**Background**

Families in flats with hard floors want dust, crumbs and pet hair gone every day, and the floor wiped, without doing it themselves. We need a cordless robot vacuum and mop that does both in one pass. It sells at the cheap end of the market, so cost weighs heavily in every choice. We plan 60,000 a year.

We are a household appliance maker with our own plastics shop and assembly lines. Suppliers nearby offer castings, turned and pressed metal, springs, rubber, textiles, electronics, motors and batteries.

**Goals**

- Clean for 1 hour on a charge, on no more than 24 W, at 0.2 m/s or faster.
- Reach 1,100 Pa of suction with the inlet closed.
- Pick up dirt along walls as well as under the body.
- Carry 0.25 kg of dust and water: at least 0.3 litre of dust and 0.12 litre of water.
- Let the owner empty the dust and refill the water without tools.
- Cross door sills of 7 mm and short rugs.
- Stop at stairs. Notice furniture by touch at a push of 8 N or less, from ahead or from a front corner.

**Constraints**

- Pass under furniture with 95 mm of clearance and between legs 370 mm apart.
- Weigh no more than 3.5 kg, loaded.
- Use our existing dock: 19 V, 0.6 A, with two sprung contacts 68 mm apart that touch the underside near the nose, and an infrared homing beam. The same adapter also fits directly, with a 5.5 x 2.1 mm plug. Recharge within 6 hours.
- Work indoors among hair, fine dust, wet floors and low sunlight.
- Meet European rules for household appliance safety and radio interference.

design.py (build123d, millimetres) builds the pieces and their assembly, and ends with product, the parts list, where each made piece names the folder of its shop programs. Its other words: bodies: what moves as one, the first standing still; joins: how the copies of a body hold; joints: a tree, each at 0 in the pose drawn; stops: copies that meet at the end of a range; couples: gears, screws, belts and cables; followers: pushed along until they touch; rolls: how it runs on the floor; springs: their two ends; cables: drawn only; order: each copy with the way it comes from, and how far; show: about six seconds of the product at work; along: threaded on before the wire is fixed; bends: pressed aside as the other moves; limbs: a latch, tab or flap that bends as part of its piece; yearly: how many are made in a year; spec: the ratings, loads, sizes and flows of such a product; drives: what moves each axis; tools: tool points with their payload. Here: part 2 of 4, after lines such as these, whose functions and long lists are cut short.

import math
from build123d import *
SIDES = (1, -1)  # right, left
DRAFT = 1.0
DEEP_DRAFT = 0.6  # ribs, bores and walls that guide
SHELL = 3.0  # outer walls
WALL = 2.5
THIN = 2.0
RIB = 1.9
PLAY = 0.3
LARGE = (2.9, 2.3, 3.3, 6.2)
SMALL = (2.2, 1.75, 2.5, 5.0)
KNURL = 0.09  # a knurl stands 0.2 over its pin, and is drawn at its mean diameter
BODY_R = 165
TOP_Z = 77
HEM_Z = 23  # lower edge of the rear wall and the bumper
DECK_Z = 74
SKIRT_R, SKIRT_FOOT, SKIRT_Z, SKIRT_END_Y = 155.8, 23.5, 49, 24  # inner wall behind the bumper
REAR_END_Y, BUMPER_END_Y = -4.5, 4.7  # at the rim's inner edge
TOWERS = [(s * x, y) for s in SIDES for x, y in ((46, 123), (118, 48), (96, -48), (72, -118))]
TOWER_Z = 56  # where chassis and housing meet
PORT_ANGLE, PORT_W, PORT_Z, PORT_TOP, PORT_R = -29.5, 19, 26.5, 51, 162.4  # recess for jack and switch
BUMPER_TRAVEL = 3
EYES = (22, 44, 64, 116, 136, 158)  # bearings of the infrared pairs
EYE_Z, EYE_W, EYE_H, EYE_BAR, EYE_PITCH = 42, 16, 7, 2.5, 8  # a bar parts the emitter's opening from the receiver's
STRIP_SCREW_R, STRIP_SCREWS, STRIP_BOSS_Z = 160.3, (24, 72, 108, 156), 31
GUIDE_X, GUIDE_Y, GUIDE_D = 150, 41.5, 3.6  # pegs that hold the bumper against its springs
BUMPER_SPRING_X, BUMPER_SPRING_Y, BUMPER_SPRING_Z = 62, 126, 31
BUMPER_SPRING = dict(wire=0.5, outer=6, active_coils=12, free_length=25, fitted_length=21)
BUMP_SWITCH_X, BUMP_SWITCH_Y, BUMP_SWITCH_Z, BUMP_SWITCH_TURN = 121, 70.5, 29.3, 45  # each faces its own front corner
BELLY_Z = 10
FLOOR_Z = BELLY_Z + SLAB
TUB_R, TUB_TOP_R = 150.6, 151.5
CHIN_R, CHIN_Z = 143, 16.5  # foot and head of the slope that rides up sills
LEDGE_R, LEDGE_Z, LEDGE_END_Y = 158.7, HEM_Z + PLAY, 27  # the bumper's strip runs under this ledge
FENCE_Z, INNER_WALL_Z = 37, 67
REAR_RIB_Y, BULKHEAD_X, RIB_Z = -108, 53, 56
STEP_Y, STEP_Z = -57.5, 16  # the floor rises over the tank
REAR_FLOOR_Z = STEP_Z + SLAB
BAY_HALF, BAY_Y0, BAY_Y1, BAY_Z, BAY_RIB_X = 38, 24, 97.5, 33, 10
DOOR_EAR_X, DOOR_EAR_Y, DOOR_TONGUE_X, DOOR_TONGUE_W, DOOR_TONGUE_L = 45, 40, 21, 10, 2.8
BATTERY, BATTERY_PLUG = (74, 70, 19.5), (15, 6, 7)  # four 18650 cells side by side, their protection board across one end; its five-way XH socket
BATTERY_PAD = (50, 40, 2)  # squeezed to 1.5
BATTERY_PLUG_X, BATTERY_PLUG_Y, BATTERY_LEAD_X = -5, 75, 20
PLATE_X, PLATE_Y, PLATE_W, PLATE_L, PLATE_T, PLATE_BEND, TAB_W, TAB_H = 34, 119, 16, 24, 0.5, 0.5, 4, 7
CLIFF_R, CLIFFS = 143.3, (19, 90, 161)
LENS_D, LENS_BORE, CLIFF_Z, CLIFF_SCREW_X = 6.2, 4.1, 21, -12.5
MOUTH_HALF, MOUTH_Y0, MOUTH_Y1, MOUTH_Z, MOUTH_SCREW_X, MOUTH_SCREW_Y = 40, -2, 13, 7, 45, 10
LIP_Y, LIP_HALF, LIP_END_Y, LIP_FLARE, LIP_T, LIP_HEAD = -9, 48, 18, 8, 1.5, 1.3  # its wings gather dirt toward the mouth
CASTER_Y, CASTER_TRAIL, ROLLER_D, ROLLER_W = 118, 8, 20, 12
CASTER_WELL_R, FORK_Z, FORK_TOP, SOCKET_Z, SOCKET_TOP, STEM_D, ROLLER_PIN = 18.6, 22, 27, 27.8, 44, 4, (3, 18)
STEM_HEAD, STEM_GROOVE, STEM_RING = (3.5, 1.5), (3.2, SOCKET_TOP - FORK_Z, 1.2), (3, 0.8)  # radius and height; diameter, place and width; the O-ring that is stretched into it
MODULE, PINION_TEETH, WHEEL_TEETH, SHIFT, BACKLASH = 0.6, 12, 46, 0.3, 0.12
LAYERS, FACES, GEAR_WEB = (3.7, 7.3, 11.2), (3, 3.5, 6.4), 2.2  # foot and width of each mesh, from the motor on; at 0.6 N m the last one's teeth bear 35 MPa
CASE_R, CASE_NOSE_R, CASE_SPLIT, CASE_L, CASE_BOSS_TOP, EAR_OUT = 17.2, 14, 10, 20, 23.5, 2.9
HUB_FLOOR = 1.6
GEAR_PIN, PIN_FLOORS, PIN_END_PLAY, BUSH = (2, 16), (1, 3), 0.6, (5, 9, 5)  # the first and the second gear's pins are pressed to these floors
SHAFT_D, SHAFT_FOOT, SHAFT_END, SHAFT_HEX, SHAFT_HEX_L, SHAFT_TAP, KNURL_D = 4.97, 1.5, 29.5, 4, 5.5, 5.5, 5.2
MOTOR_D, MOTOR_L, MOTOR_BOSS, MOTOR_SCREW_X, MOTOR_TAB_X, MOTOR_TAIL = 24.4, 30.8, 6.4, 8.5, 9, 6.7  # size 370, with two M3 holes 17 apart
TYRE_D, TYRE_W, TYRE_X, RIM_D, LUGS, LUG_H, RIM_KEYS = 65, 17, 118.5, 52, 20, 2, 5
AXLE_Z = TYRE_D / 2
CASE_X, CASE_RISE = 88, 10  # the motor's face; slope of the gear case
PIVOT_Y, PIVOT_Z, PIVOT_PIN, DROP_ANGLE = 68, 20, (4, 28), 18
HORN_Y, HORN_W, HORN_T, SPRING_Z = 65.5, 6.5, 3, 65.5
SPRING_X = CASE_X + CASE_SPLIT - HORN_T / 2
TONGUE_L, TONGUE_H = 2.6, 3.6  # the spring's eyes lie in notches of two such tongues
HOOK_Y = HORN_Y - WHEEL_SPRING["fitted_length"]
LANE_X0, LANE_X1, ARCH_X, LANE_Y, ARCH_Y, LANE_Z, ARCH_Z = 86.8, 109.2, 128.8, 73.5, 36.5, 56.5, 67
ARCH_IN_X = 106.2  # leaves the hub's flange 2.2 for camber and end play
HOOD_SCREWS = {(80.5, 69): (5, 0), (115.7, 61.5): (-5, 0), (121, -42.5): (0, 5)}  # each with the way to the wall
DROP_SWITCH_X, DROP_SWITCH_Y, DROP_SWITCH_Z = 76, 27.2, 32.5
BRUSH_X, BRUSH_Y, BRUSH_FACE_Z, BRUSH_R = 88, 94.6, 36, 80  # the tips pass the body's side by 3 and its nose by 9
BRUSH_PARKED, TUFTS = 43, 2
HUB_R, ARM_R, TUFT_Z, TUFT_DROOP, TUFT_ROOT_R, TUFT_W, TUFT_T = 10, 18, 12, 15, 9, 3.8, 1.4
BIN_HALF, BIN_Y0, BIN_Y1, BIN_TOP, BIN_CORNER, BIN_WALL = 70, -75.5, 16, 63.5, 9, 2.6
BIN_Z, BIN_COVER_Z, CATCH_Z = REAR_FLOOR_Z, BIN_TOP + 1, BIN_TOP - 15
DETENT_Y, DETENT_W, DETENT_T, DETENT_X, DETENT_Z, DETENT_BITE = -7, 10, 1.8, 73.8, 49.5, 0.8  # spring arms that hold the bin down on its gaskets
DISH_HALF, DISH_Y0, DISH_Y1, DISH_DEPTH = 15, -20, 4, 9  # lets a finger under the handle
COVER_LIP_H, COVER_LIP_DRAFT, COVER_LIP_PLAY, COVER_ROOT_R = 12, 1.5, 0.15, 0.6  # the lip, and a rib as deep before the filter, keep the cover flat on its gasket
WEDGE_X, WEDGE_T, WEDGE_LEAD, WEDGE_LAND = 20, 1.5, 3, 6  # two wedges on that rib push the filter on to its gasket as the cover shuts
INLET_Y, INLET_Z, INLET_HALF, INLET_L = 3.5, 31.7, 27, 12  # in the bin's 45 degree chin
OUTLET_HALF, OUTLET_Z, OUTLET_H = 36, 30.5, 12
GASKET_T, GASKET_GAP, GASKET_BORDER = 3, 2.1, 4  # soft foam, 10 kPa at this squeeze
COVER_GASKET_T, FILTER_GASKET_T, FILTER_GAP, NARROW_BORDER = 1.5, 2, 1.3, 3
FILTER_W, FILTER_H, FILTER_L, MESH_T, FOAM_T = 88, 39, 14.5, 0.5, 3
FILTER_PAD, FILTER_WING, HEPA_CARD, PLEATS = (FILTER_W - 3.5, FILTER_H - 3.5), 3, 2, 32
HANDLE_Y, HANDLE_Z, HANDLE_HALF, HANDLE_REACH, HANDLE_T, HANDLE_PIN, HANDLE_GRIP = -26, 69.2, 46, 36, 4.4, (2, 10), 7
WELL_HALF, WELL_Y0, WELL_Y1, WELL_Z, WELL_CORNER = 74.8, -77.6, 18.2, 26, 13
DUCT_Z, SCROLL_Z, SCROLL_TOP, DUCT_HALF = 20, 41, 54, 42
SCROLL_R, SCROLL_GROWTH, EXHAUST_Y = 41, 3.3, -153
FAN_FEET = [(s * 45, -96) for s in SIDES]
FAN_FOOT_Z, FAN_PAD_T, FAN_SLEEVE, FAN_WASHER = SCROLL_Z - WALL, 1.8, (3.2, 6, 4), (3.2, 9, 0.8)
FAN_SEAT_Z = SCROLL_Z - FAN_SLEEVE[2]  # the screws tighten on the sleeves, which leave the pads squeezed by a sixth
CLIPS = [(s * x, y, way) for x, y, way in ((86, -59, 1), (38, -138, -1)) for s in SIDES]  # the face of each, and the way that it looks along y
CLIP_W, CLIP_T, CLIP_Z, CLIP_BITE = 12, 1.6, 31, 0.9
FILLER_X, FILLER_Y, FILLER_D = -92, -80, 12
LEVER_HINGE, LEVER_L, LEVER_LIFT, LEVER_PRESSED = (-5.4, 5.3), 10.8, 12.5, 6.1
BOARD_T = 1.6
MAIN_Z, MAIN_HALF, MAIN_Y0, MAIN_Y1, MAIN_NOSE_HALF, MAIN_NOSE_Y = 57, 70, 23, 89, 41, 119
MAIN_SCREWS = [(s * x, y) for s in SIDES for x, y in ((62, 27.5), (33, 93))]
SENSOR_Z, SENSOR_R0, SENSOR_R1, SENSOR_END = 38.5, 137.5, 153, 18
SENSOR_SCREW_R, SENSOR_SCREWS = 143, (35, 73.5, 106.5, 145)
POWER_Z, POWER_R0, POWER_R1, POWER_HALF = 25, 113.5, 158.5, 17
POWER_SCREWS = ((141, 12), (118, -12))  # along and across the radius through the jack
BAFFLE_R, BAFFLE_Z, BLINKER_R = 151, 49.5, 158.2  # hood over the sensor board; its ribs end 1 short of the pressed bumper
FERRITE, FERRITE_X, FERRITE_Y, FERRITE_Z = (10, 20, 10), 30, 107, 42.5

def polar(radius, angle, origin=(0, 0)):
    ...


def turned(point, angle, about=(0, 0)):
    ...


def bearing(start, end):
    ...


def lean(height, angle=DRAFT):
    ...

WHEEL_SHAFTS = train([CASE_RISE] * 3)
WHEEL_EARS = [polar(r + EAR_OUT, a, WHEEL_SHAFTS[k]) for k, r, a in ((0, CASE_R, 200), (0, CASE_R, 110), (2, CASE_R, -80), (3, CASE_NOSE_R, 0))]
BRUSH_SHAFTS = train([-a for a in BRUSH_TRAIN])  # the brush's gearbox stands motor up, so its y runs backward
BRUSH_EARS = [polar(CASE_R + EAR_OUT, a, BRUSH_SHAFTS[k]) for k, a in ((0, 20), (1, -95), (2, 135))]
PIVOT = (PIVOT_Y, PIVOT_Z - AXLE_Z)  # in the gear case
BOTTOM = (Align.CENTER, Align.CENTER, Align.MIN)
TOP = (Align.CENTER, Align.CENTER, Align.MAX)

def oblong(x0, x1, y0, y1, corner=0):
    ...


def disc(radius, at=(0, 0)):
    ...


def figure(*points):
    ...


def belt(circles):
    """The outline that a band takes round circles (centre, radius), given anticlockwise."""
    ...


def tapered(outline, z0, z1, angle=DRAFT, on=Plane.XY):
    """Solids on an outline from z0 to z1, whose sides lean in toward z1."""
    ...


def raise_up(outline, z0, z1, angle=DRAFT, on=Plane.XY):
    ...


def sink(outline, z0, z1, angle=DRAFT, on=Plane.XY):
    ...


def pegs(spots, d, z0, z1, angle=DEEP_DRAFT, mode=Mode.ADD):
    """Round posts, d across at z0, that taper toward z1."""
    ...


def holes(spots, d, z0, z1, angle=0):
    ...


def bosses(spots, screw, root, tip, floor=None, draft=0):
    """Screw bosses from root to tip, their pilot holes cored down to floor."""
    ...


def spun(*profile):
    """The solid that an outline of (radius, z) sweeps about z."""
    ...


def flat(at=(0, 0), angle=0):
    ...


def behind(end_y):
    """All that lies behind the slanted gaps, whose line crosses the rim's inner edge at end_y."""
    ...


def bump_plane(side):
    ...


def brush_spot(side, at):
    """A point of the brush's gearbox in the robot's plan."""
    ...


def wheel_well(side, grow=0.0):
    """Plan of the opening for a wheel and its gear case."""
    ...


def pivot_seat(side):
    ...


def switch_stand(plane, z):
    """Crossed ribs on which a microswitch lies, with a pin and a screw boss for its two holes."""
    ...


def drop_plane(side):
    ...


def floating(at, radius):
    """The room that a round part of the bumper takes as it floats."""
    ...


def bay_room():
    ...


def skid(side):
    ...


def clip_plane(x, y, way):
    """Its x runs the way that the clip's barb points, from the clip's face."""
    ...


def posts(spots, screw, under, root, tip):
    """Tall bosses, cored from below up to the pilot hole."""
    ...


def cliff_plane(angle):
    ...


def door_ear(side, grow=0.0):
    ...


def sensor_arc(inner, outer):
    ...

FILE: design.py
def make_chassis():
    ledge_top, bay_top = LEDGE_Z + WALL, BAY_Z + WALL
    front, inner_r = oblong(-BODY_R, BODY_R, LEDGE_END_Y, BODY_R), TUB_TOP_R - WALL
    with BuildPart() as hem:  # the housing's rear wall stands on it
        add(spun((0, HEM_Z - WALL), (BODY_R - 0.9, HEM_Z - WALL), (BODY_R - 0.2, HEM_Z - WALL + 0.7), (BODY_R - 0.2, HEM_Z), (0, HEM_Z)))
        add(tapered(behind(REAR_END_Y - 0.6), 0, TOP_Z, 0), mode=Mode.INTERSECT)
    with BuildPart() as ledge:  # with the fence that carries on upward behind the bumper
        add(spun((0, LEDGE_Z), (TUB_TOP_R, LEDGE_Z), (TUB_TOP_R, HEM_Z - 1), (0, HEM_Z - 1)))
        add(spun((0, LEDGE_Z), (LEDGE_R, LEDGE_Z), (LEDGE_R, ledge_top), (TUB_TOP_R, ledge_top), (TUB_TOP_R - 0.3, FENCE_Z), (0, FENCE_Z)))
        for side in SIDES:
            raise_up(disc(4.4, (side * (GUIDE_X + 0.4), GUIDE_Y - BUMPER_TRAVEL / 2)), LEDGE_Z, ledge_top, 0)
        add(tapered(front, HEM_Z - 1, FENCE_Z), mode=Mode.INTERSECT)
    with BuildPart() as inner_wall:  # backs the housing's rear wall; open for the power board and the exhaust
        add(spun((0, HEM_Z), (TUB_TOP_R, HEM_Z), (TUB_TOP_R - 0.45, INNER_WALL_Z), (0, INNER_WALL_Z)))
        sink(oblong(-BODY_R, BODY_R, LEDGE_END_Y + 1, BODY_R), INNER_WALL_Z, HEM_Z, DEEP_DRAFT)
        sink(oblong(100, BODY_R, -POWER_HALF - 2, POWER_HALF + 2), INNER_WALL_Z, HEM_Z, DEEP_DRAFT, flat(angle=PORT_ANGLE))
        sink(oblong(-SCROLL_R - 6, SCROLL_R, -BODY_R, -100), INNER_WALL_Z, SCROLL_Z - 2, DEEP_DRAFT)
    with BuildPart() as room:
        add(spun((0, FLOOR_Z), (CHIN_R, FLOOR_Z), (inner_r - 0.5, CHIN_Z + 1.4), (inner_r - 0.2, HEM_Z - 1), (inner_r + 0.3, INNER_WALL_Z + 1), (0, INNER_WALL_Z + 1)))
        sink(oblong(-BODY_R, BODY_R, -BODY_R, STEP_Y + SHELL), FLOOR_Z, REAR_FLOOR_Z)
    with BuildPart() as chassis:
        add(spun((0, BELLY_Z), (TUB_R, BELLY_Z), (TUB_TOP_R, HEM_Z - 1), (TUB_TOP_R, HEM_Z), (0, HEM_Z)))
        add([hem.part, ledge.part, inner_wall.part])
        add(room.part, mode=Mode.SUBTRACT)
        sink(oblong(-BODY_R, BODY_R, -BODY_R, STEP_Y), BELLY_Z, STEP_Z)
        # battery bay and the pockets of its door
        raise_up(oblong(-BAY_HALF - WALL, BAY_HALF + WALL, BAY_Y0 - WALL, BAY_Y1 + WALL, 3), FLOOR_Z, bay_top)
        pegs([(0, CASTER_Y)], 2 * (CASTER_WELL_R + THIN), FLOOR_Z, SOCKET_Z + WALL, DRAFT)
        for side in SIDES:
            raise_up(door_ear(side, THIN), FLOOR_Z, FLOOR_Z + 1, 0)
        add(bay_room(), mode=Mode.SUBTRACT)
        sink(oblong(-BATTERY_PLUG[0] / 2 - 2, BATTERY_PLUG[0] / 2 + 2, -BATTERY_PLUG[1] / 2 - 2, BATTERY_PLUG[1] / 2 + 2, 2), BAY_Z, bay_top, 0, flat((BATTERY_PLUG_X, BATTERY_PLUG_Y)))
        for side in SIDES:
            for end, wall in zip(SIDES, (BAY_Y1, BAY_Y0)):  # ribs that locate the pack
                x, y = side * BAY_RIB_X, (BAY_Y0 + BAY_Y1) / 2 + end * (BATTERY[1] / 2 + 0.15)
                raise_up(oblong(x - RIB / 2, x + RIB / 2, y, wall + end), BAY_Z, FLOOR_Z + 3, DEEP_DRAFT)
            sink(door_ear(side), BELLY_Z, BELLY_Z + THIN, 0)
            x, half = side * DOOR_TONGUE_X, DOOR_TONGUE_W / 2 + 0.6
            sink(oblong(x - half, x + half, BAY_Y1 - 1.5, BAY_Y1 + DOOR_TONGUE_L + 0.7), bay_top, BELLY_Z + THIN, DEEP_DRAFT)
        ears = [(s * DOOR_EAR_X, DOOR_EAR_Y) for s in SIDES]
        bosses(ears, LARGE, FLOOR_Z + 1, FLOOR_Z + 8, BELLY_Z)
        for side in SIDES:  # saddles for the ferrite rings
            x, sag = side * FERRITE_X, FERRITE_Z - FERRITE[1] / 2
            raise_up(oblong(x - 6, x + 6, FERRITE_Y + 4, FERRITE_Y + 4 + WALL), FLOOR_Z, sag + 1.5, DEEP_DRAFT)
            sink(disc(FERRITE[1] / 2 + 0.05, (x, FERRITE_Z)), -FERRITE_Y, -FERRITE_Y - FERRITE[2], 0, Plane.XZ)
        # caster well and socket
        holes([(0, CASTER_Y)], 2 * CASTER_WELL_R, BELLY_Z, SOCKET_Z, DRAFT)
        pegs([(0, CASTER_Y)], STEM_D + 5, SOCKET_Z + WALL, SOCKET_TOP)
        raise_up(oblong(-5, 5, CASTER_Y + CASTER_WELL_R + 0.3, CLIFF_R - LENS_D / 2 - 0.5), FLOOR_Z, CLIFF_Z - 0.5, DEEP_DRAFT)  # ties the well to the cliff sensor's block
        holes([(0, CASTER_Y)], STEM_D + 0.2, SOCKET_Z, SOCKET_TOP)
        holes([(0, CASTER_Y)], STEM_D + 0.7, SOCKET_Z, SOCKET_Z + 0.6, 25)
        # opening of the suction mouth, and rails under the bin
        sink(oblong(-MOUTH_HALF, MOUTH_HALF, MOUTH_Y0 - 2.6, MOUTH_Y1 + 2.5), BELLY_Z, FLOOR_Z, 0)
        bosses([(s * MOUTH_SCREW_X, MOUTH_SCREW_Y) for s in SIDES], LARGE, FLOOR_Z, FLOOR_Z + 6, BELLY_Z)
        add([rail for x in range(-60, 61, 24) for rail in tapered(oblong(x - RIB / 2, x + RIB / 2, STEP_Y + 1, -11), FLOOR_Z, BIN_Z)])
        # foot of the bin's well, and ribs from it to the wall
        for side in SIDES:
            raise_up(oblong(side * WELL_HALF, side * (WELL_HALF + WALL), STEP_Y + 1, WELL_Y1 - 8), FLOOR_Z, WELL_Z - PLAY, DEEP_DRAFT)
            reach = lambda across: math.sqrt((inner_r + 1.3) ** 2 - across**2)
            raise_up(oblong(side * (BULKHEAD_X - WALL / 2), side * (BULKHEAD_X + WALL / 2), -reach(BULKHEAD_X), WELL_Y0 - 5), REAR_FLOOR_Z, RIB_Z, DEEP_DRAFT)
            for y, end in ((REAR_RIB_Y, reach(REAR_RIB_Y)), (TOWERS[3][1], TOWERS[3][0] - 4)):
                raise_up(oblong(side * BULKHEAD_X, side * end, y - WALL / 2, y + WALL / 2), REAR_FLOOR_Z, RIB_Z, DEEP_DRAFT)
            for y in (-20, 0, 20):
                raise_up(oblong(side * (ARCH_X + 1), side * math.sqrt((inner_r + 0.5) ** 2 - y * y), y - RIB / 2, y + RIB / 2), FLOOR_Z, PIVOT_Z - PLAY, DEEP_DRAFT)
        for side in SIDES:
            # kerb round the wheel's opening, with the lower half of the arm's bearing
            raise_up(wheel_well(side, WALL), FLOOR_Z, PIVOT_Z, DEEP_DRAFT)
            for (x, y), (dx, dy) in {**HOOD_SCREWS, TOWERS[1]: (-7, 0)}.items():
                raise_up(belt([((side * x, y), 2), ((side * (x + dx), y + dy), 2)]), FLOOR_Z, PIVOT_Z - PLAY, DEEP_DRAFT)
            sink(wheel_well(side), PIVOT_Z, BELLY_Z, DEEP_DRAFT)
            pivot_seat(side)
            bosses([(side * x, y) for x, y in HOOD_SCREWS], LARGE, FLOOR_Z, PIVOT_Z, BELLY_Z + 2.2)
            switch_stand(drop_plane(side), DROP_SWITCH_Z)
            # dish for the side brush, and bosses for its gearbox
            hub, seat = [(side * BRUSH_X, BRUSH_Y)], BRUSH_FACE_Z - CASE_L
            pegs(hub, 2 * HUB_R + 13, FLOOR_Z, seat - 0.1, 40)
            holes(hub, 2 * HUB_R + 13, BELLY_Z, seat - WALL, 40)
            holes(hub, BUSH[1] + 4.4, seat - WALL, seat)
            bosses([brush_spot(side, at) for at in BRUSH_EARS], SMALL, FLOOR_Z, BRUSH_FACE_Z - CASE_SPLIT - WALL, FLOOR_Z + 1)
            # seat of a charging plate
            x = side * PLATE_X
            sink(oblong(x - PLATE_W / 2 - PLAY, x + PLATE_W / 2 + PLAY, PLATE_Y - PLATE_L / 2 - PLAY, PLATE_Y + PLATE_L / 2 + PLAY, 1.5), BELLY_Z, BELLY_Z + PLAY, 0)
            for end in SIDES:
                y = PLATE_Y + end * (PLATE_L / 2 - PLATE_T / 2)
                sink(oblong(x - TAB_W / 2 - 0.15, x + TAB_W / 2 + 0.15, y - end * 1.1, y + end * 0.3), BELLY_Z, FLOOR_Z, 0)
            # the bumper's window, whose 45 degree flanks centre it and turn a side hit backward; its spring pocket and switch
            peg = (side * GUIDE_X, GUIDE_Y)
            sink(floating(peg, GUIDE_D / 2) + floating((peg[0], peg[1] - 0.5), GUIDE_D / 2), LEDGE_Z, ledge_top, 0)
            x, half = side * BUMPER_SPRING_X, BUMPER_SPRING["outer"] / 2 + 0.4
            pocket = oblong(x - half, x + half, BUMPER_SPRING_Y + lean(BUMPER_SPRING_Z - FLOOR_Z, DEEP_DRAFT), BODY_R)
            raise_up(oblong(x - half - THIN, x + half + THIN, BUMPER_SPRING_Y - THIN, BUMPER_SPRING_Y + 6) - pocket, FLOOR_Z, FENCE_Z - 1, DEEP_DRAFT)
            raise_up(oblong(x + side * (half + 0.3), x + side * (half + THIN - 0.1), BUMPER_SPRING_Y + 5, BUMPER_SPRING_Y + 8.4), FLOOR_Z, FENCE_Z - 1.5, DEEP_DRAFT)  # ties it to the wall
            raise_up(oblong(x - 0.8, x + 0.8, BUMPER_SPRING_Y - 1, BUMPER_SPRING_Y + 5), FLOOR_Z, BUMPER_SPRING_Z - half + 0.3, DEEP_DRAFT)
            sink(oblong(x - half - 0.2, x + half + 0.2, BUMPER_SPRING_Y + 6.5, LEDGE_R) + oblong(x - half - 1, x + half + 1, BUMPER_SPRING_Y + 9.5, LEDGE_R), FENCE_Z, BUMPER_SPRING_Z - half + 0.3)
            sink(oblong(-side * 8, side * 28, LEVER_PRESSED - 0.05, 25) + oblong(side * 8, side * 13.5, 3, 10), FENCE_Z, BUMP_SWITCH_Z + 0.7, DEEP_DRAFT, bump_plane(side))
            switch_stand(bump_plane(side), BUMP_SWITCH_Z)
        for angle in STRIP_SCREWS:  # room for the bumper's bosses
            x, y = polar(STRIP_SCREW_R, angle)
            sink(floating((x, y), 3) + floating((x, y + 3), 3), LEDGE_Z, ledge_top, 0)
        for angle in CLIFFS:  # a black block with one bore for the emitter and one for the receiver
            plane = cliff_plane(angle)
            *bores, screw = [tuple(plane.from_local_coords((x, 0)))[:2] for x in (-EYE_PITCH / 2, EYE_PITCH / 2, CLIFF_SCREW_X)]
            raise_up(belt([(at, LENS_D / 2 + 1.5) for at in bores]), FLOOR_Z, CLIFF_Z, DEEP_DRAFT)
            holes(bores, LENS_D + 0.15, CLIFF_Z, FLOOR_Z, DEEP_DRAFT)
            holes(bores, LENS_BORE, FLOOR_Z, BELLY_Z, -DRAFT)
            bosses([screw], SMALL, FLOOR_Z, CLIFF_Z, FLOOR_Z)
        # slots and catches for the tank's clips, and a dome over its cap
        for clip in CLIPS:
            raise_up(oblong(0.05, THIN + 0.6, -CLIP_W / 2 - 1, CLIP_W / 2 + 1), REAR_FLOOR_Z, CLIP_Z, DEEP_DRAFT, clip_plane(*clip))
            sink(oblong(-CLIP_T - CLIP_BITE - 0.4, 0.05, -CLIP_W / 2 - PLAY, CLIP_W / 2 + PLAY), REAR_FLOOR_Z, STEP_Z, -DRAFT, clip_plane(*clip))
        pegs([(FILLER_X, FILLER_Y)], FILLER_D + 12, REAR_FLOOR_Z, STEP_Z + 5.6, 0)
        holes([(FILLER_X, FILLER_Y)], FILLER_D + 7, STEP_Z, STEP_Z + 2.8)
        # towers for the housing's screws
        for x, y in TOWERS:
            under = STEP_Z if y < STEP_Y else BELLY_Z
            pegs([(x, y)], 10 + 2 * lean(TOWER_Z - under, DEEP_DRAFT), under + 1, TOWER_Z)
            holes([(x, y)], 6.2 + 2 * lean(TOWER_Z - under, DEEP_DRAFT), under, TOWER_Z - WALL, DEEP_DRAFT)
        holes(TOWERS, LARGE[2], TOWER_Z - WALL, TOWER_Z)
        # posts for the boards and the fan
        posts([at for at in MAIN_SCREWS if abs(at[0]) > BAY_HALF], LARGE, BELLY_Z, FLOOR_Z, MAIN_Z)
        posts([at for at in MAIN_SCREWS if abs(at[0]) < BAY_HALF], LARGE, BAY_Z, bay_top, MAIN_Z)
        posts([polar(SENSOR_SCREW_R, a) for a in SENSOR_SCREWS], SMALL, BELLY_Z, FLOOR_Z, SENSOR_Z)
        bosses([turned(at, PORT_ANGLE) for at in POWER_SCREWS], SMALL, REAR_FLOOR_Z, POWER_Z)
        posts(FAN_FEET, (*LARGE[:3], 8.6), STEP_Z, REAR_FLOOR_Z, FAN_SEAT_Z)
        # chin and skids
        add(spun((CHIN_R, BELLY_Z), (BODY_R, BELLY_Z), (BODY_R, CHIN_Z + 0.7), (TUB_TOP_R + 0.5, CHIN_Z + 0.7)), mode=Mode.SUBTRACT)
        add([skid(side) for side in SIDES])
    return chassis.part


def make_battery_door():
    """Two tongues hook its front edge over the floor, and two screws hold its rear."""
    top = BELLY_Z + THIN
    with BuildPart() as door:
        raise_up(oblong(-BAY_HALF + PLAY, BAY_HALF - PLAY, BAY_Y0 + PLAY, BAY_Y1 - PLAY, 1), BELLY_Z, top, 0)
        for side in SIDES:
            x = side * DOOR_TONGUE_X
            raise_up(door_ear(side, -PLAY), BELLY_Z, top, 0)
            raise_up(oblong(x - DOOR_TONGUE_W / 2, x + DOOR_TONGUE_W / 2, BAY_Y1 - 5, BAY_Y1 + DOOR_TONGUE_L, 1), top, top + 1.4, 0)
        holes([(s * DOOR_EAR_X, DOOR_EAR_Y) for s in SIDES], LARGE[2], BELLY_Z, top)
    return door.part


def make_battery_pad():
    return make_pad(*BATTERY_PAD)


def make_battery():
    """Four 18650 cells and their protection board in a shrink sleeve."""
    width, length, height = BATTERY
    with BuildPart() as pack:
        with BuildSketch(Plane.XZ):
            with Locations((0, height / 2)):
                RectangleRounded(width, height, height / 2 - 0.6)
        extrude(amount=length / 2, both=True)
        with Locations((BATTERY_PLUG_X, BATTERY_PLUG_Y - (BAY_Y0 + BAY_Y1) / 2, height)):
            Box(*BATTERY_PLUG, align=BOTTOM)
    return pack.part


def make_charging_plate():
    """It is bonded into its seat, and its two tabs pass through the floor; the rear one takes the lead."""
    half, bend = PLATE_L / 2, PLATE_BEND + PLATE_T
    with BuildPart() as plate:
        with BuildSketch(Plane.YZ):
            add(oblong(-half, half, 0, 2 * TAB_H, bend))
            add(oblong(PLATE_T - half, half - PLATE_T, PLATE_T, 2 * TAB_H, PLATE_BEND), mode=Mode.SUBTRACT)
            add(oblong(-PLATE_L, PLATE_L, TAB_H, 3 * TAB_H), mode=Mode.SUBTRACT)
        extrude(amount=TAB_W / 2, both=True)
        raise_up(oblong(-PLATE_W / 2, PLATE_W / 2, bend + 0.5 - half, half - bend - 0.5, 1.5), 0, PLATE_T, 0)
    return plate.part


def make_cliff_lens():
    """A cup that passes infrared only. Emitter and receiver have one each, so no light is piped from one to the other."""
    with BuildPart() as lens:
        pegs([(0, 0)], LENS_D, CLIFF_Z, FLOOR_Z)
        holes([(0, 0)], LENS_BORE, CLIFF_Z, FLOOR_Z + 1.1, DEEP_DRAFT)
    return lens.part


def make_sensor_hood():
    """Keeps each emitter's light from the receiver beside it; it stands on the sensor board and shares its screws."""
    foot, posts_at = SENSOR_Z + BOARD_T, [polar(SENSOR_SCREW_R, a) for a in SENSOR_SCREWS]
    with BuildPart() as hood:
        raise_up(sensor_arc(SENSOR_R0, BAFFLE_R), BAFFLE_Z, BAFFLE_Z + WALL, 0)
        raise_up(sensor_arc(SENSOR_R0, SENSOR_R0 + THIN) - oblong(-27, 27, 0, BODY_R), BAFFLE_Z, foot, DEEP_DRAFT)
        for angle in EYES:
            raise_up(oblong(SENSOR_R0 + 1, BAFFLE_R - 0.1, -0.7, 0.7), BAFFLE_Z, foot, DEEP_DRAFT, flat(angle=angle))
            raise_up(oblong(BAFFLE_R - 1, BLINKER_R - 0.5, -0.65, 0.65), SKIRT_Z - 0.5, foot, DEEP_DRAFT, flat(angle=angle))
            raise_up(oblong(SENSOR_R1 + PLAY, BLINKER_R - 0.5, -0.55, 0.55), foot, FENCE_Z + 0.5, 0, flat(angle=angle))
            raise_up(oblong(BLINKER_R - 1.3, BLINKER_R, -2, 2), SKIRT_Z - 0.5, FENCE_Z + 0.5, DEEP_DRAFT, flat(angle=angle))  # shades the bumper's bar
        pegs(posts_at, 9, BAFFLE_Z, foot)
        holes(posts_at, 5.2, BAFFLE_Z + WALL, foot + THIN, DEEP_DRAFT)
        holes(posts_at, SMALL[2], foot, foot + THIN)
    return hood.part


def chin(off=0.0):
    """The plane of the bin's sloping chin, moved off outward; its y runs up the slope, its z into the bin."""
    return Plane((0, INLET_Y, INLET_Z), x_dir=(1, 0, 0), z_dir=(0, -1, 1)).offset(-off)


def lip_outline(grow, end_y=LIP_END_Y):
    """What lies inside the lip's middle line."""
    r = 6
    right = [(LIP_HALF - r, LIP_Y + r), (LIP_HALF + LIP_FLARE - r, LIP_END_Y + 3)]
    return belt([(at, r + grow) for at in right + [(-x, y) for x, y in right[::-1]]]) - oblong(-BODY_R, BODY_R, end_y, BODY_R)


def make_suction_mouth():
    """A flat funnel and the duct that rises from it to the bin's chin."""
    throat_z, top, wall, nose_y = MOUTH_Z + 8, INLET_Z + 10, 2.2, BAY_Y0 - 1.5
    front = lambda z: MOUTH_Y1 - lean(z - MOUTH_Z, 3)
    with BuildPart() as mouth:
        for mode, rows in ((Mode.ADD, ((BELLY_Z, MOUTH_HALF - 1.5, wall), (throat_z + 2, INLET_HALF + 1 + wall, wall), (top, INLET_HALF + wall, wall))),
                           (Mode.SUBTRACT, ((MOUTH_Z, MOUTH_HALF, 0), (throat_z, INLET_HALF + 1, 0), (top, INLET_HALF, 0)))):
            for z, half, grow in rows:
                with BuildSketch(Plane.XY.offset(z)):
                    add(oblong(-half, half, MOUTH_Y0 - grow + lean(z - MOUTH_Z, 2), front(z) + grow))
            loft(ruled=True, mode=mode)
            if mode == Mode.ADD:
                raise_up(lip_outline(-LIP_T / 2 - 0.1, LIP_END_Y + 0.5), MOUTH_Z, BELLY_Z - LIP_HEAD, 0)
                raise_up(lip_outline(-LIP_T / 2 - 3.1, nose_y), MOUTH_Z, BELLY_Z, 0)
                sink(figure((MOUTH_Y1 + 3, MOUTH_Z), (nose_y, MOUTH_Z), (nose_y, BELLY_Z - LIP_HEAD - 0.2)), -BODY_R, BODY_R, 0, Plane.YZ)  # rides over sills
        sink(oblong(-MOUTH_HALF, MOUTH_HALF, -16, 30), 0, 20, 0, chin(GASKET_GAP))
        holes([(s * MOUTH_SCREW_X, MOUTH_SCREW_Y) for s in SIDES], LARGE[2], MOUTH_Z, BELLY_Z)
    return mouth.part


def make_mouth_lip():
    """Wipes the floor behind and beside the mouth, so that all air comes in at the front; its head is pinched between mouth and chassis."""
    with BuildPart() as lip:
        raise_up(lip_outline(LIP_T / 2 + 0.5, LIP_END_Y + 0.5) - lip_outline(-LIP_T / 2 - 2.8, BAY_Y0), BELLY_Z - LIP_HEAD, BELLY_Z + 0.2, 0)
        raise_up(lip_outline(LIP_T / 2) - lip_outline(-LIP_T / 2, BAY_Y0), BELLY_Z - LIP_HEAD, 0, 2)
    return lip.part


def make_caster_fork():
    cheek, axle = ROLLER_W / 2 + 0.4, (-CASTER_TRAIL, ROLLER_D / 2)
    with BuildPart() as fork:
        pegs([(0, 0)], 2 * CASTER_WELL_R - 2.4, FORK_Z, FORK_Z + WALL, 0)
        pegs([(0, 0)], STEM_D + 4.6, FORK_Z + WALL, FORK_TOP, 0)
        pegs([(0, 0)], STEM_D + 2.2, FORK_TOP, SOCKET_Z, 0)  # a small thrust face, so that it swivels easily
        with BuildSketch(Plane.YZ, mode=Mode.PRIVATE) as cheeks:
            add(belt([(axle, 3.6), ((6, FORK_Z + 1), 5), ((-10, FORK_Z + 1), 3.5)]))
            add(oblong(-20, 20, FORK_Z + 0.5, 40), mode=Mode.SUBTRACT)
        for side in SIDES:
            with BuildPart(mode=Mode.PRIVATE) as blade:
                raise_up(oblong(side * (cheek - 0.15), side * (cheek + 3.1), -20, 20), FORK_Z + 0.5, 0, DEEP_DRAFT)
                add(tapered(cheeks.sketch_local, -20, 20, 0, Plane.YZ), mode=Mode.INTERSECT)
            add(blade.part)
        sink(disc(ROLLER_PIN[0] / 2, axle), -20, 20, 0, Plane.YZ)
        holes([(0, 0)], STEM_D + 0.11, FORK_Z, SOCKET_Z)
    return fork.part


def make_caster_roller():
    r, half, bore = ROLLER_D / 2, ROLLER_W / 2, ROLLER_PIN[0] / 2 + 0.1
    with BuildPart() as roller:
        with BuildSketch(Plane.XZ):
            with BuildLine():
                ThreePointArc((r - 1.6, -half), (r, 0), (r - 1.6, half))
                Polyline((r - 1.6, half), (r - 3, half), (r - 3.2, 1), (bore + 1.8, 1), (bore + 1.7, half), (bore, half), (bore, -half),
                         (bore + 1.7, -half), (bore + 1.8, -1), (r - 3.2, -1), (r - 3, -half), (r - 1.6, -half))
            make_face()
        revolve(axis=Axis.Z)
    return roller.part


def make_caster_stem():
    """Knurled where the fork grips it. The O-ring in its groove swells over the socket: a pull of 15 N takes the caster out for cleaning."""
    r, (head_r, head_h), (neck_d, z, width), grip = STEM_D / 2, STEM_HEAD, STEM_GROOVE, FORK_TOP - FORK_Z
    with BuildPart() as stem:
        add(spun((0, -head_h), (head_r - 0.3, -head_h), (head_r, 0.3 - head_h), (head_r, 0), (r + 0.1, 0), (r + 0.1, grip - 0.4), (r, grip), (r, z), (neck_d / 2, z),
                 (neck_d / 2, z + width), (r, z + width), (r, z + 2.6), (r - 0.4, z + 3), (0, z + 3)))
    return stem.part


# ---------------------------------------------------------------- gears, cases and motors of wheels and brushes

def gear_outline(teeth, shift):
    """Involute teeth of 20 degrees, the first on +x."""
    pressure, pitch_r = math.radians(20), MODULE * teeth / 2
    base_r, tip_r, root_r = pitch_r * math.cos(pressure), pitch_r + MODULE * (1 + shift), pitch_r - MODULE * (1.25 - shift)
    thick = MODULE * (math.pi / 2 + 2 * shift * math.tan(pressure)) - BACKLASH / 2
    involute = lambda a: math.tan(a) - a
    half = lambda r: math.degrees(thick / (2 * pitch_r) + involute(pressure) - involute(math.acos(min(1, base_r / r))))
    foot_r = max(base_r, root_r)
    flank = (foot_r, foot_r + 0.45 * (tip_r - foot_r), tip_r)
    with BuildSketch() as tooth:
        with BuildLine():
            for way in SIDES:
                ThreePointArc(*[polar(r, way * half(r)) for r in flank])
                Line(polar(foot_r, way * half(foot_r)), polar(root_r - 0.5, way * half(foot_r)))
            for r in (tip_r, root_r - 0.5):
                Line(polar(r, half(max(r, foot_r))), polar(r, -half(max(r, foot_r))))
        make_face()
    with BuildSketch() as gear:
        Circle(root_r)
        with PolarLocations(0, teeth):
            add(tooth.sketch)
    return gear.sketch


def gear_wheel(hub_r, face):
    """The large gear: a toothed rim on a thin web."""
    raise_up(gear_outline(WHEEL_TEETH, -SHIFT), 0, face, 0)
    web = disc(MODULE * WHEEL_TEETH / 2 - 2.6) - disc(hub_r)
    sink(web, 0, (face - GEAR_WEB) / 2, 0)
    sink(web, face, (face + GEAR_WEB) / 2, 0)


def make_motor_pinion():
    with BuildPart() as pinion:
        raise_up(gear_outline(PINION_TEETH, SHIFT), 0, FACES[0], 0)
        holes([(0, 0)], 2, 0, FACES[0])
    return pinion.part


def cluster_top(stage):
    return LAYERS[stage + 1] + FACES[stage + 1]


def make_cluster_gear(stage):
    """The large gear of one mesh and the pinion of the next."""
    length = cluster_top(stage) - LAYERS[stage]
    with BuildPart() as cluster:
        gear_wheel(3, FACES[stage])
        raise_up(gear_outline(PINION_TEETH, SHIFT), (FACES[stage] + GEAR_WEB) / 2, length, 0)
        holes([(0, 0)], GEAR_PIN[0] + 0.12, 0, length)
    return cluster.part


def make_output_gear():
    hub_top = CASE_L - THIN - LAYERS[2] - 0.15
    with BuildPart() as gear:
        gear_wheel(4.6, FACES[2])
        pegs([(0, 0)], 8, FACES[2], hub_top, 0)
        holes([(0, 0)], KNURL_D - KNURL, 0, hub_top)
    return gear.part


def make_output_shaft():
    """Knurled under the gear; the hexagon turns the wheel or the brush, and is tapped M2."""
    r, knurl_end, hex_z = SHAFT_D / 2, LAYERS[2] + FACES[2], SHAFT_END - SHAFT_HEX_L
    with BuildPart() as shaft:
        add(spun((0, SHAFT_FOOT), (r - 0.3, SHAFT_FOOT), (r, SHAFT_FOOT + 0.3), (r, LAYERS[2] - 0.3), (KNURL_D / 2, LAYERS[2]), (KNURL_D / 2, knurl_end), (r, knurl_end + 0.3), (r, hex_z), (0, hex_z)))
        with BuildSketch(Plane.XY.offset(hex_z)):
            RegularPolygon(SHAFT_HEX / 2, 6, major_radius=False)
        extrude(amount=SHAFT_HEX_L)
        holes([(0, 0)], 2, SHAFT_END, SHAFT_END - SHAFT_TAP)
        holes([(0, 0)], 1.6, SHAFT_END, SHAFT_END - SHAFT_TAP - 1.5)
    return shaft.part


def hex_socket(z0, z1):
    with BuildSketch(mode=Mode.PRIVATE) as socket:
        RegularPolygon(SHAFT_HEX / 2 + 0.04, 6, major_radius=False)
    sink(socket.sketch, z0, z1, 0)


def case_outline(shafts, order, grow=0.0):
    return belt([(shafts[k], (CASE_NOSE_R if k == 3 else CASE_R) + grow) for k in order])


def motor_screws(shafts):
    return [polar(s * MOTOR_SCREW_X, bearing(shafts[2], shafts[3]) + 90, shafts[3]) for s in SIDES]


def case_ears(shafts, ears, z0, z1):
    for ear in ears:
        root = polar(2.2, bearing(ear, min(shafts, key=lambda at: math.dist(at, ear))), ear)
        raise_up(belt([(ear, 2.7), (root, 2.7)]), z0, z1)


def gear_case(shafts, order, ears, ear_z, ear_hole):
    """The half that carries the motor; a lip on its rim laps the cover."""
    output, second, first, motor = shafts
    raise_up(case_outline(shafts, order), CASE_SPLIT, 0)
    case_ears(shafts, ears, CASE_SPLIT, ear_z)
    raise_up(case_outline(shafts, order, -1.1), CASE_SPLIT, CASE_SPLIT + 1.2, 3)
    sink(case_outline(shafts, order, -THIN), CASE_SPLIT + 1.2, THIN)
    pegs([output], BUSH[1] + 3.6, THIN, THIN + BUSH[2])
    holes([output], BUSH[1] - 0.09, THIN + BUSH[2], THIN)
    holes([output], SHAFT_D + 1, THIN, SHAFT_FOOT - 0.2)
    for shaft, layer, floor in zip((first, second), LAYERS, PIN_FLOORS):
        pegs([shaft], 5, THIN, layer - 0.15)
        holes([shaft], GEAR_PIN[0] - 0.02, floor, CASE_SPLIT)
    holes([motor], MOTOR_BOSS + 0.1, 0, THIN)
    holes(motor_screws(shafts), 3.2, 0, THIN)
    holes(ears, ear_hole, ear_z, CASE_SPLIT)

def gear_cover(shafts, order, ears):
    """The half through which the output shaft leaves. The gears' pins stand in the case, and find their holes by a lead-in."""
    output, second, first, _ = shafts
    inside = CASE_L - THIN
    raise_up(case_outline(shafts, order), CASE_SPLIT, CASE_L)
    case_ears(shafts, ears, CASE_SPLIT, CASE_SPLIT + WALL)
    sink(case_outline(shafts, order, -THIN), CASE_SPLIT, inside)
    sink(case_outline(shafts, order, -0.95), CASE_SPLIT, CASE_SPLIT + 1.4, 0)
    pegs([output], BUSH[1] + 3.8, CASE_L, CASE_BOSS_TOP)
    holes([output], BUSH[1] - 0.09, inside, inside + BUSH[2])
    holes([output], BUSH[1] - 1, inside, CASE_BOSS_TOP)
    pegs([second], 4.4, CASE_L, CASE_L + 0.6, 30)
    for stage, shaft in enumerate((first, second)):
        face = cluster_top(stage) + 0.15
        pegs([shaft], 5, inside, face)
        holes([shaft], GEAR_PIN[0] + 0.04, face, PIN_FLOORS[stage] + GEAR_PIN[1] + PIN_END_PLAY)
        holes([shaft], GEAR_PIN[0] + 0.6, face, face + 0.35, 45)
    holes(ears, SMALL[2], CASE_SPLIT, CASE_SPLIT + WALL)


WHEEL_ORDER, BRUSH_ORDER = (0, 2, 3, 2), (0, 2, 3, 1)  # the shafts that each case's outline runs round


def spring_hook(end, level, way):
    """A tongue that reaches into the spring's eye at this end, and the notch that takes the wire."""
    return oblong(end - way, end + way * TONGUE_L, level - TONGUE_H / 2, level + TONGUE_H / 2), oblong(end - way * 0.5, end + way * 0.95, level - 0.5, level + 9)


def make_wheel_case(side=1):
    """Also the swinging arm: it has the pivot's sleeve and the horn for the spring."""
    motor, horn_v = WHEEL_SHAFTS[3], SPRING_Z - AXLE_Z
    with BuildPart() as case:
        raise_up(belt([(motor, 10), (PIVOT, 4.6)]), CASE_SPLIT, 0.5)  # a channel, stiff against the wheel's camber
        sink(belt([(motor, 7.9), (PIVOT, 2.5)]), 0.5, CASE_SPLIT - HORN_T)
        raise_up(figure((motor[0] + 2, motor[1]), (HORN_Y + HORN_W, motor[1] + 7), (HORN_Y + HORN_W, horn_v + 3), (HORN_Y, horn_v + 3), (HORN_Y, motor[1] + 14), (motor[0] + 8, motor[1] + 10)),
                 CASE_SPLIT, CASE_SPLIT - HORN_T)
        tongue, notch = spring_hook(HORN_Y, horn_v, -1)
        raise_up(tongue, CASE_SPLIT, CASE_SPLIT - HORN_T)
        sink(notch, 0, CASE_SPLIT, 0)
        pegs([PIVOT], PIVOT_PIN[0] + 4.4, CASE_SPLIT, -0.8, DRAFT)
        pegs([PIVOT], PIVOT_PIN[0] + 4.4, CASE_SPLIT, CASE_L + 0.8, DRAFT)
        holes([PIVOT], PIVOT_PIN[0], -1, CASE_L + 1)
        for end, grip in ((-1, CASE_SPLIT - 4), (CASE_L + 1, CASE_SPLIT + 4)):  # the bore opens toward both ends
            holes([PIVOT], PIVOT_PIN[0], grip, end, -DRAFT)
        gear_case(WHEEL_SHAFTS, WHEEL_ORDER, WHEEL_EARS, THIN, SMALL[1] + 0.1)
        if side < 0:
            mirror(about=Plane.XZ, mode=Mode.REPLACE)
    return case.part


def make_wheel_cover(side=1):
    with BuildPart() as cover:
        gear_cover(WHEEL_SHAFTS, WHEEL_ORDER, WHEEL_EARS)
        if side < 0:
            mirror(about=Plane.XZ, mode=Mode.REPLACE)
    return cover.part


def make_brush_case(side=1):
    with BuildPart() as case:
        gear_case(BRUSH_SHAFTS, BRUSH_ORDER, BRUSH_EARS, CASE_SPLIT - WALL, SMALL[2])
        if side < 0:
            mirror(about=Plane.XZ, mode=Mode.REPLACE)
    return case.part


def make_brush_cover(side=1):
    with BuildPart() as cover:
        gear_cover(BRUSH_SHAFTS, BRUSH_ORDER, BRUSH_EARS)
        if side < 0:
            mirror(about=Plane.XZ, mode=Mode.REPLACE)
    return cover.part


def make_motor():
    """Can of a size 370 motor, its face on z = 0. With plus on the terminal at +x it runs anticlockwise, seen on that face."""
    with BuildPart() as can:
        Cylinder(MOTOR_D / 2, MOTOR_L - 2.5, align=TOP)
        fillet(can.faces().sort_by(Axis.Z)[-1].edges(), 0.9)
        pegs([(0, 0)], MOTOR_D - 1, 0, -MOTOR_L, 0)  # end cap
        pegs([(0, 0)], MOTOR_BOSS, 1.7, -MOTOR_L - 1.2, 0)
        holes([(0, 0)], 2.04, 1.7, -MOTOR_L - 1.2)
        holes([(s * MOTOR_SCREW_X, 0) for s in SIDES], 3, 0, -3)
        for side in SIDES:  # terminals
            raise_up(oblong(side * MOTOR_TAB_X - 0.2, side * MOTOR_TAB_X + 0.2, -1, 1), -MOTOR_L, -MOTOR_L - 2.8, 0)
    return can.part


def make_motor_shaft(tail=0.0):
    with BuildPart() as shaft:
        pegs([(0, 0)], 2, LAYERS[0] + FACES[0] + 0.3, -MOTOR_L - tail, 0)
        chamfer(shaft.edges().filter_by(GeomType.CIRCLE), 0.2)
        pegs([(0, 0)], 2 + KNURL, LAYERS[0], LAYERS[0] + FACES[0], 0)
    return shaft.part


def make_encoder_magnet():
    with BuildPart() as magnet:
        Cylinder(6.5, 2.5, align=BOTTOM)
        holes([(0, 0)], 1.96, 0, 2.5)
    return magnet.part


def make_bush():
    with BuildPart() as bush:
        Cylinder(BUSH[1] / 2, BUSH[2], align=BOTTOM)
        holes([(0, 0)], BUSH[0], 0, BUSH[2])
        chamfer(bush.edges().filter_by(GeomType.CIRCLE), 0.3)
    return bush.part


def rim_keys(grow, z0, z1):
    """They carry the torque from the rim to the tyre."""
    return [tapered(oblong(RIM_D / 2 - 1.5, RIM_D / 2 + 1.2 + grow, -1.5 - grow, 1.5 + grow), z0, z1, DRAFT, flat(angle=360 * (k + 0.5) / RIM_KEYS))[0] for k in range(RIM_KEYS)]


def make_wheel_hub():
    """Heights count from the motor's face, as in the gear case. The rim overhangs the bearing's boss and keeps hair out."""
    r, z0, z1 = RIM_D / 2, TYRE_X - CASE_X - TYRE_W / 2, TYRE_X - CASE_X + TYRE_W / 2
    socket_z, web = SHAFT_END - SHAFT_HEX_L, SHAFT_END + HUB_FLOOR
    with BuildPart() as hub:
        add(spun((1.1, web), (r - 2.3, web), (r - 2.1, z1), (r - 0.3, z1), (r, z0), (r + 1.4, z0), (r + 1.4, z0 - 1.2), (r - 2, z0 - 1.2), (r - 2.2, web - 2.2),
                 (8.7, web - 2.2), (8.5, z0 - 0.8), (7.2, z0 - 0.8), (7, web - 2.2), (4.15, web - 2.2), (4, socket_z), (1.1, socket_z)))
        hex_socket(socket_z, SHAFT_END)
        add(rim_keys(0, z0, z1 - 0.5))
        for k in range(6):
            raise_up(oblong(5, r - 1.5, -0.8, 0.8), web, z1 - 1, DRAFT, flat(angle=60 * k))
    return hub.part


def make_tyre():
    """Two rows of cross lugs, half a pitch apart; it is stretched on to its rim."""
    r = TYRE_D / 2
    with BuildSketch() as tread:
        Circle(r)
        with PolarLocations(r, LUGS, start_angle=180 / LUGS):
            Rectangle(2 * LUG_H, 4, mode=Mode.SUBTRACT)
    with BuildPart() as tyre:
        raise_up(tread.sketch, 0, TYRE_W / 2, DEEP_DRAFT)
        raise_up(tread.sketch, 0, -TYRE_W / 2, DEEP_DRAFT, flat(angle=180 / LUGS))
        holes([(0, 0)], RIM_D - 1.2, -TYRE_W / 2, TYRE_W / 2, DRAFT)
        add(rim_keys(0.1, -TYRE_W / 2, TYRE_W / 2), mode=Mode.SUBTRACT)
    return tyre.part


def horn_at_drop():
    """Where the horn's rear edge crosses the top of the hood when the wheel hangs down."""
    drop, back = math.radians(DROP_ANGLE), PIVOT_Y - HORN_Y
    along = (LANE_Z + WALL - PIVOT_Z + back * math.sin(drop)) / math.cos(drop)
    return PIVOT_Y - back * math.cos(drop) - along * math.sin(drop)


def hook_core(side=1):
    """The window under the tongue that holds the spring."""
    return tapered(oblong(side * SPRING_X - 2.2, side * SPRING_X + 2.2, HOOK_Y - 0.2, HOOK_Y + TONGUE_L + 0.6), LANE_Z, SPRING_Z - TONGUE_H / 2, DRAFT)[0]


def make_wheel_hood(side=1):
    """Closes the wheel's opening, caps the arm's bearings, stops the arm both ways and anchors its spring."""
    roof, case_top = LANE_Z + WALL, AXLE_Z + WHEEL_SHAFTS[2][1] + CASE_R
    arches = []
    for grow in (WALL, 0):
        with BuildPart() as arch:
            raise_up(oblong(ARCH_IN_X - grow, ARCH_X + grow, -ARCH_Y - grow, ARCH_Y + grow), PIVOT_Z, ARCH_Z + grow, DEEP_DRAFT)
            fillet(arch.edges().filter_by(Axis.X).group_by(Axis.Z)[-1], 30 + grow)
            raise_up(oblong(LANE_X0 - grow, LANE_X1 + grow, -ARCH_Y - grow, LANE_Y + grow), PIVOT_Z, roof if grow else LANE_Z, DEEP_DRAFT)
        arches.append(arch.part)
    with BuildPart() as hood:
        add(arches[0])
        for (x, y), (dx, dy) in HOOD_SCREWS.items():
            raise_up(belt([((x, y), 3.4), ((x + dx, y + dy), 3.4)]), PIVOT_Z, PIVOT_Z + WALL, 0)
        add(arches[1], mode=Mode.SUBTRACT)
        holes(HOOD_SCREWS, LARGE[2], PIVOT_Z, PIVOT_Z + WALL)
        pivot_seat(1)
        motor_y = WHEEL_SHAFTS[3][0]
        sink(oblong(LANE_X0 - 4, LANE_X0 + 2, motor_y - MOTOR_D / 2 - 7.5, motor_y + MOTOR_D / 2 + 1.2), PIVOT_Z, LANE_Z - 1.5, DEEP_DRAFT)  # the motor swings here
        sink(oblong(SPRING_X - HORN_T / 2 - 0.8, SPRING_X + HORN_T / 2 + 0.8, horn_at_drop(), LANE_Y - 0.6), LANE_Z, roof, 0)
        raise_up(oblong(CASE_X + CASE_SPLIT - 3, CASE_X + CASE_SPLIT + 3, WHEEL_SHAFTS[2][0] - 3, WHEEL_SHAFTS[2][0] + 3), LANE_Z, case_top, 0)
        # post for the spring, its tongue cored through the roof
        raise_up(oblong(SPRING_X - 1.5, SPRING_X + 1.5, HOOK_Y - 6, HOOK_Y + 0.1), roof, SPRING_Z + TONGUE_H / 2, DRAFT)
        tongue, notch = spring_hook(HOOK_Y, SPRING_Z, 1)
        raise_up(tongue, SPRING_X - 1.3, SPRING_X + 1.3, 0, Plane.YZ)
        sink(notch, SPRING_X - 2, SPRING_X + 2, 0, Plane.YZ)
        add(hook_core(), mode=Mode.SUBTRACT)
        if side < 0:
            mirror(about=Plane.YZ, mode=Mode.REPLACE)
    return hood.part


def make_spring(sizes):
    """The room that its coils and eyes take."""
    with BuildPart() as spring:
        Cylinder(sizes["outer"] / 2, sizes["fitted_length"], align=BOTTOM)
        holes([(0, 0)], sizes["outer"] - 2 * sizes["wire"], 0, sizes["fitted_length"])
    return spring.part


def tuft_plane(k):
    """The plane in which the k-th tuft slopes down from the brush's axis."""
    return Plane(Rot(0, 0, 360 * k / TUFTS) * Pos(0, 0, TUFT_Z) * Rot(0, TUFT_DROOP, 0))


def make_tuft(on_floor=True):
    """Free, its tip would lie 9 under the floor, which bends it up and so presses it."""
    droop, half, held = math.radians(TUFT_DROOP), TUFT_T / 2, ARM_R + 1
    bend_r = (TUFT_Z - held * math.sin(droop) - half) / (1 - math.cos(droop))
    lying = BRUSH_R - held * math.cos(droop) - bend_r * math.sin(droop)
    with BuildSketch() as side_view:
        with BuildLine():
            root = Line((TUFT_ROOT_R, 0), (held, 0))
            bend = JernArc(root @ 1, root % 1, bend_r, TUFT_DROOP) if on_floor else Line(root @ 1, (held + bend_r * droop, 0))
            tip = Line(bend @ 1, bend @ 1 + (bend % 1) * lying)
            offset(amount=half, side=Side.BOTH)
        make_face()
    with BuildPart() as tuft:
        with BuildSketch():
            add(oblong(TUFT_ROOT_R, ARM_R + 4, -TUFT_W / 2, TUFT_W / 2))
            with Locations((TUFT_ROOT_R, 0)), PolarLocations(ARM_R + 3 - TUFT_ROOT_R, 7, start_angle=-4.8, angular_range=11.2):
                Rectangle((tip @ 1).X - ARM_R - 3, 0.7, align=(Align.MIN, Align.CENTER))
        extrude(amount=TUFT_Z, both=True)
        add(tapered(side_view.sketch, -HUB_R, HUB_R, 0, Plane.XZ), mode=Mode.INTERSECT)
    return tuft.part


def make_brush_hub():
    """Moulded over the roots of its tufts; its underside is a cone that rides over sills."""
    top, seat = BRUSH_FACE_Z - SHAFT_END + SHAFT_HEX_L, BRUSH_FACE_Z - SHAFT_END
    foot = seat - 2.5
    with BuildPart() as hub:
        add(spun((1.1, seat - HUB_FLOOR), (2.4, seat - HUB_FLOOR), (2.4, foot), (3.6, foot), (HUB_R, foot + 3.6), (HUB_R + 0.05, foot + 5.3), (HUB_R - 0.1, top), (HUB_R - 1.9, top),
                 (HUB_R - 2, foot + 4.8), (4.2, foot + 2.7), (4.1, top), (1.1, top)))
        hex_socket(top, seat)
        for k in range(TUFTS):
            for way in SIDES:
                raise_up(figure((HUB_R - 2.4, -3.8), (ARM_R, -3.2), (ARM_R, 3.2), (HUB_R - 2.4, 3.8)), 0, way * 1.9, 10, tuft_plane(k))
            sink(oblong(TUFT_ROOT_R, ARM_R + 1, -TUFT_W / 2, TUFT_W / 2), -TUFT_T / 2, TUFT_T / 2, 0, tuft_plane(k))
    return hub.part


def make_washer(bore, outer, thick):
    with BuildPart() as washer:
        Cylinder(outer / 2, thick, align=BOTTOM)
        holes([(0, 0)], bore, 0, thick)
    return washer.part


def make_felt_washer():
    return make_washer(BUSH[1] + 4, 2 * HUB_R, 1.5)


def make_fan_pad():
    return make_washer(FAN_SLEEVE[1], FAN_SLEEVE[1] + 6.1, FAN_PAD_T)


# ---------------------------------------------------------------- bin, filters and fan

def bin_outline(grow=0.0):
    return oblong(-BIN_HALF - grow, BIN_HALF + grow, BIN_Y0 - grow, BIN_Y1 + grow, BIN_CORNER + grow)


def bin_back(off=0.0):
    """The plane of the bin's rear wall, moved off rearward; its y counts up from the bin's foot, its z points into the bin."""
    return Plane((0, BIN_Y0 + lean(BIN_TOP - BIN_Z), BIN_Z), x_dir=(-1, 0, 0), z_dir=(0, 1, lean(1))).offset(-off)


def make_dust_bin():
    floor, rail_y = BIN_Z + BIN_WALL, BIN_Y0 + lean(BIN_TOP - BIN_Z) + BIN_WALL + FILTER_GAP + FILTER_L + 0.15
    with BuildPart() as room:
        raise_up(bin_outline(-BIN_WALL), BIN_TOP, floor)
        split(bisect_by=chin(-BIN_WALL), keep=Keep.TOP)
    with BuildPart() as dust_bin:
        raise_up(bin_outline(), BIN_TOP, BIN_Z)
        split(bisect_by=chin(), keep=Keep.TOP)
        add(room.part, mode=Mode.SUBTRACT)
        sink(figure((BIN_Y0, BIN_Z), (BIN_Y0 + 2.4, BIN_Z), (BIN_Y0, BIN_Z + 3.6)), -BIN_HALF, BIN_HALF, 0, Plane.YZ)  # leads it past the fan's gasket
        sink(oblong(-INLET_HALF, INLET_HALF, INLET_Y - INLET_L / 2, INLET_Y + INLET_L / 2, 2), BIN_Z, BIN_TOP, 0)
        sink(oblong(-OUTLET_HALF, OUTLET_HALF, OUTLET_Z - BIN_Z - OUTLET_H / 2, OUTLET_Z - BIN_Z + OUTLET_H / 2, 2), -1, BIN_WALL + 1, 0, bin_back())
        for side in SIDES:
            x, gap_y = side * (FILTER_W / 2 + 0.2), rail_y - FILTER_L + THIN + 0.6  # the frame's wings pass behind the rails
            raise_up(figure((x, gap_y), (x + side * 1.6, gap_y), (x + side * 1.6, rail_y + 1.6), (x - side * 3, rail_y + 1.6), (x - side * 3, rail_y), (x, rail_y)), floor, floor + 16, DEEP_DRAFT)
            raise_up(oblong(side * (BIN_HALF - 1), side * (BIN_HALF + 1), HANDLE_Y - 8, HANDLE_Y + 8), BIN_TOP, CATCH_Z, DEEP_DRAFT)  # ledge for the cover's clip
    return dust_bin.part


def catch_core(side):
    """The window through which the barb of the cover's clip is moulded."""
    return tapered(oblong(side * (BIN_HALF - 0.3), side * (BIN_HALF + 1.5), HANDLE_Y - 4.7, HANDLE_Y + 4.7), BIN_COVER_Z + THIN, CATCH_Z - 0.03, DEEP_DRAFT)[0]


def detent_outline(side):
    """An arm seen along y. Its 45 degree shoulder lies under the edge of the well's notch; 8 N on the handle pull both free, at a strain of 1%."""
    edge_x, z = WELL_HALF - lean(DECK_Z - DETENT_Z), DETENT_Z - 0.03
    tip_x, back_x, end_z = edge_x + DETENT_BITE, DETENT_X - DETENT_T, z - 4.6
    return figure(*[(side * x, z) for x, z in ((back_x, BIN_COVER_Z), (DETENT_X, BIN_COVER_Z), (DETENT_X, z + edge_x - DETENT_X), (tip_x, z - DETENT_BITE),
                                               (tip_x, z - DETENT_BITE - 0.4), (DETENT_X - 0.3, end_z), (back_x + 0.3, end_z))])


def make_bin_cover():
    top, catch = BIN_COVER_Z + THIN, CATCH_Z - 0.03
    lip, lip_z, over_filter = -BIN_WALL - COVER_LIP_PLAY, BIN_COVER_Z - COVER_LIP_H, BIN_COVER_Z - 3
    filter_y, notch = BIN_Y0 + BIN_WALL + FILTER_GAP + FILTER_L, FILTER_W / 2 + FILTER_WING + 1
    rib_y = filter_y + WEDGE_LEAD
    with BuildPart() as wedge:  # it runs on over the filter to the rear lip
        raise_up(oblong(-WEDGE_T / 2, WEDGE_T / 2, BIN_Y0 - lip + RIB / 2, rib_y + RIB / 2), BIN_COVER_Z, lip_z, DEEP_DRAFT)
        sink(figure((BIN_Y0, lip_z), (BIN_Y0, over_filter + PLAY), (filter_y, over_filter + PLAY), (filter_y + lean(WEDGE_LAND), BIN_COVER_Z - WEDGE_LAND), (rib_y + PLAY, lip_z)),
             -WEDGE_T, WEDGE_T, 0, Plane.YZ)
    with BuildPart() as cover:
        raise_up(bin_outline(), BIN_COVER_Z, top, 0)
        raise_up(bin_outline(lip) - bin_outline(lip - RIB), BIN_COVER_Z, lip_z, COVER_LIP_DRAFT)
        raise_up(oblong(RIB / 2 - BIN_HALF - lip, BIN_HALF + lip - RIB / 2, rib_y, rib_y + RIB), BIN_COVER_Z, lip_z)
        underside = cover.faces().filter_by(Plane.XY).group_by(Axis.Z)[-2]
        fillet(underside.wires().sort_by(SortBy.LENGTH)[:-1].edges(), COVER_ROOT_R)  # the roots of lip and rib
        sink(oblong(-notch, notch, BIN_Y0, filter_y), lip_z, over_filter, 3)
        with Locations([(side * WEDGE_X, 0) for side in SIDES]):
            add(wedge.part)
        raise_up(oblong(-DISH_HALF - THIN, DISH_HALF + THIN, DISH_Y0 - THIN, DISH_Y1 + THIN, 6 + THIN), top, top - DISH_DEPTH - THIN, 10)
        sink(oblong(-DISH_HALF, DISH_HALF, DISH_Y0, DISH_Y1, 6), top, top - DISH_DEPTH, 10)
        for side in SIDES:
            # clip and detent hang from one bridge; a fingernail under the clip's end bends it by 0.8, which strains it 0.8%
            x = lambda out: side * (BIN_HALF + out)
            raise_up(oblong(x(-3), side * DETENT_X, HANDLE_Y - 12, DETENT_Y + DETENT_W / 2 + 2.5, 2), BIN_COVER_Z, top, 0)
            raise_up(oblong(x(1.15), x(2.9), HANDLE_Y - 8, HANDLE_Y + 8, 0.5), BIN_COVER_Z, catch - 4, DEEP_DRAFT)
            raise_up(figure((x(0.1), catch), (x(0.1), catch - 0.6), (x(1.45), catch - 2.9), (x(1.8), catch - 2.9), (x(1.8), catch)), -HANDLE_Y - 4, -HANDLE_Y + 4, 0, Plane.XZ)
            with BuildPart(mode=Mode.PRIVATE) as detent:
                raise_up(oblong(x(0), x(10), DETENT_Y - DETENT_W / 2, DETENT_Y + DETENT_W / 2), BIN_COVER_Z, BIN_Z, DEEP_DRAFT)
                add(tapered(detent_outline(side), -BODY_R, BODY_R, 0, Plane.XZ), mode=Mode.INTERSECT)
            add(detent.part)
            add(catch_core(side), mode=Mode.SUBTRACT)
            # lug for the handle
            x0 = side * (HANDLE_HALF + PLAY)
            raise_up(belt([((HANDLE_Y, HANDLE_Z), 2.6), ((HANDLE_Y, top - 0.5), 2.7)]) - oblong(-99, 99, 0, top - 0.5), x0, x0 + side * 2.8, 0, Plane.YZ)
            sink(disc(HANDLE_PIN[0] / 2 + 0.1, (HANDLE_Y, HANDLE_Z)), x0, x0 + side * 3, 0, Plane.YZ)
    return cover.part
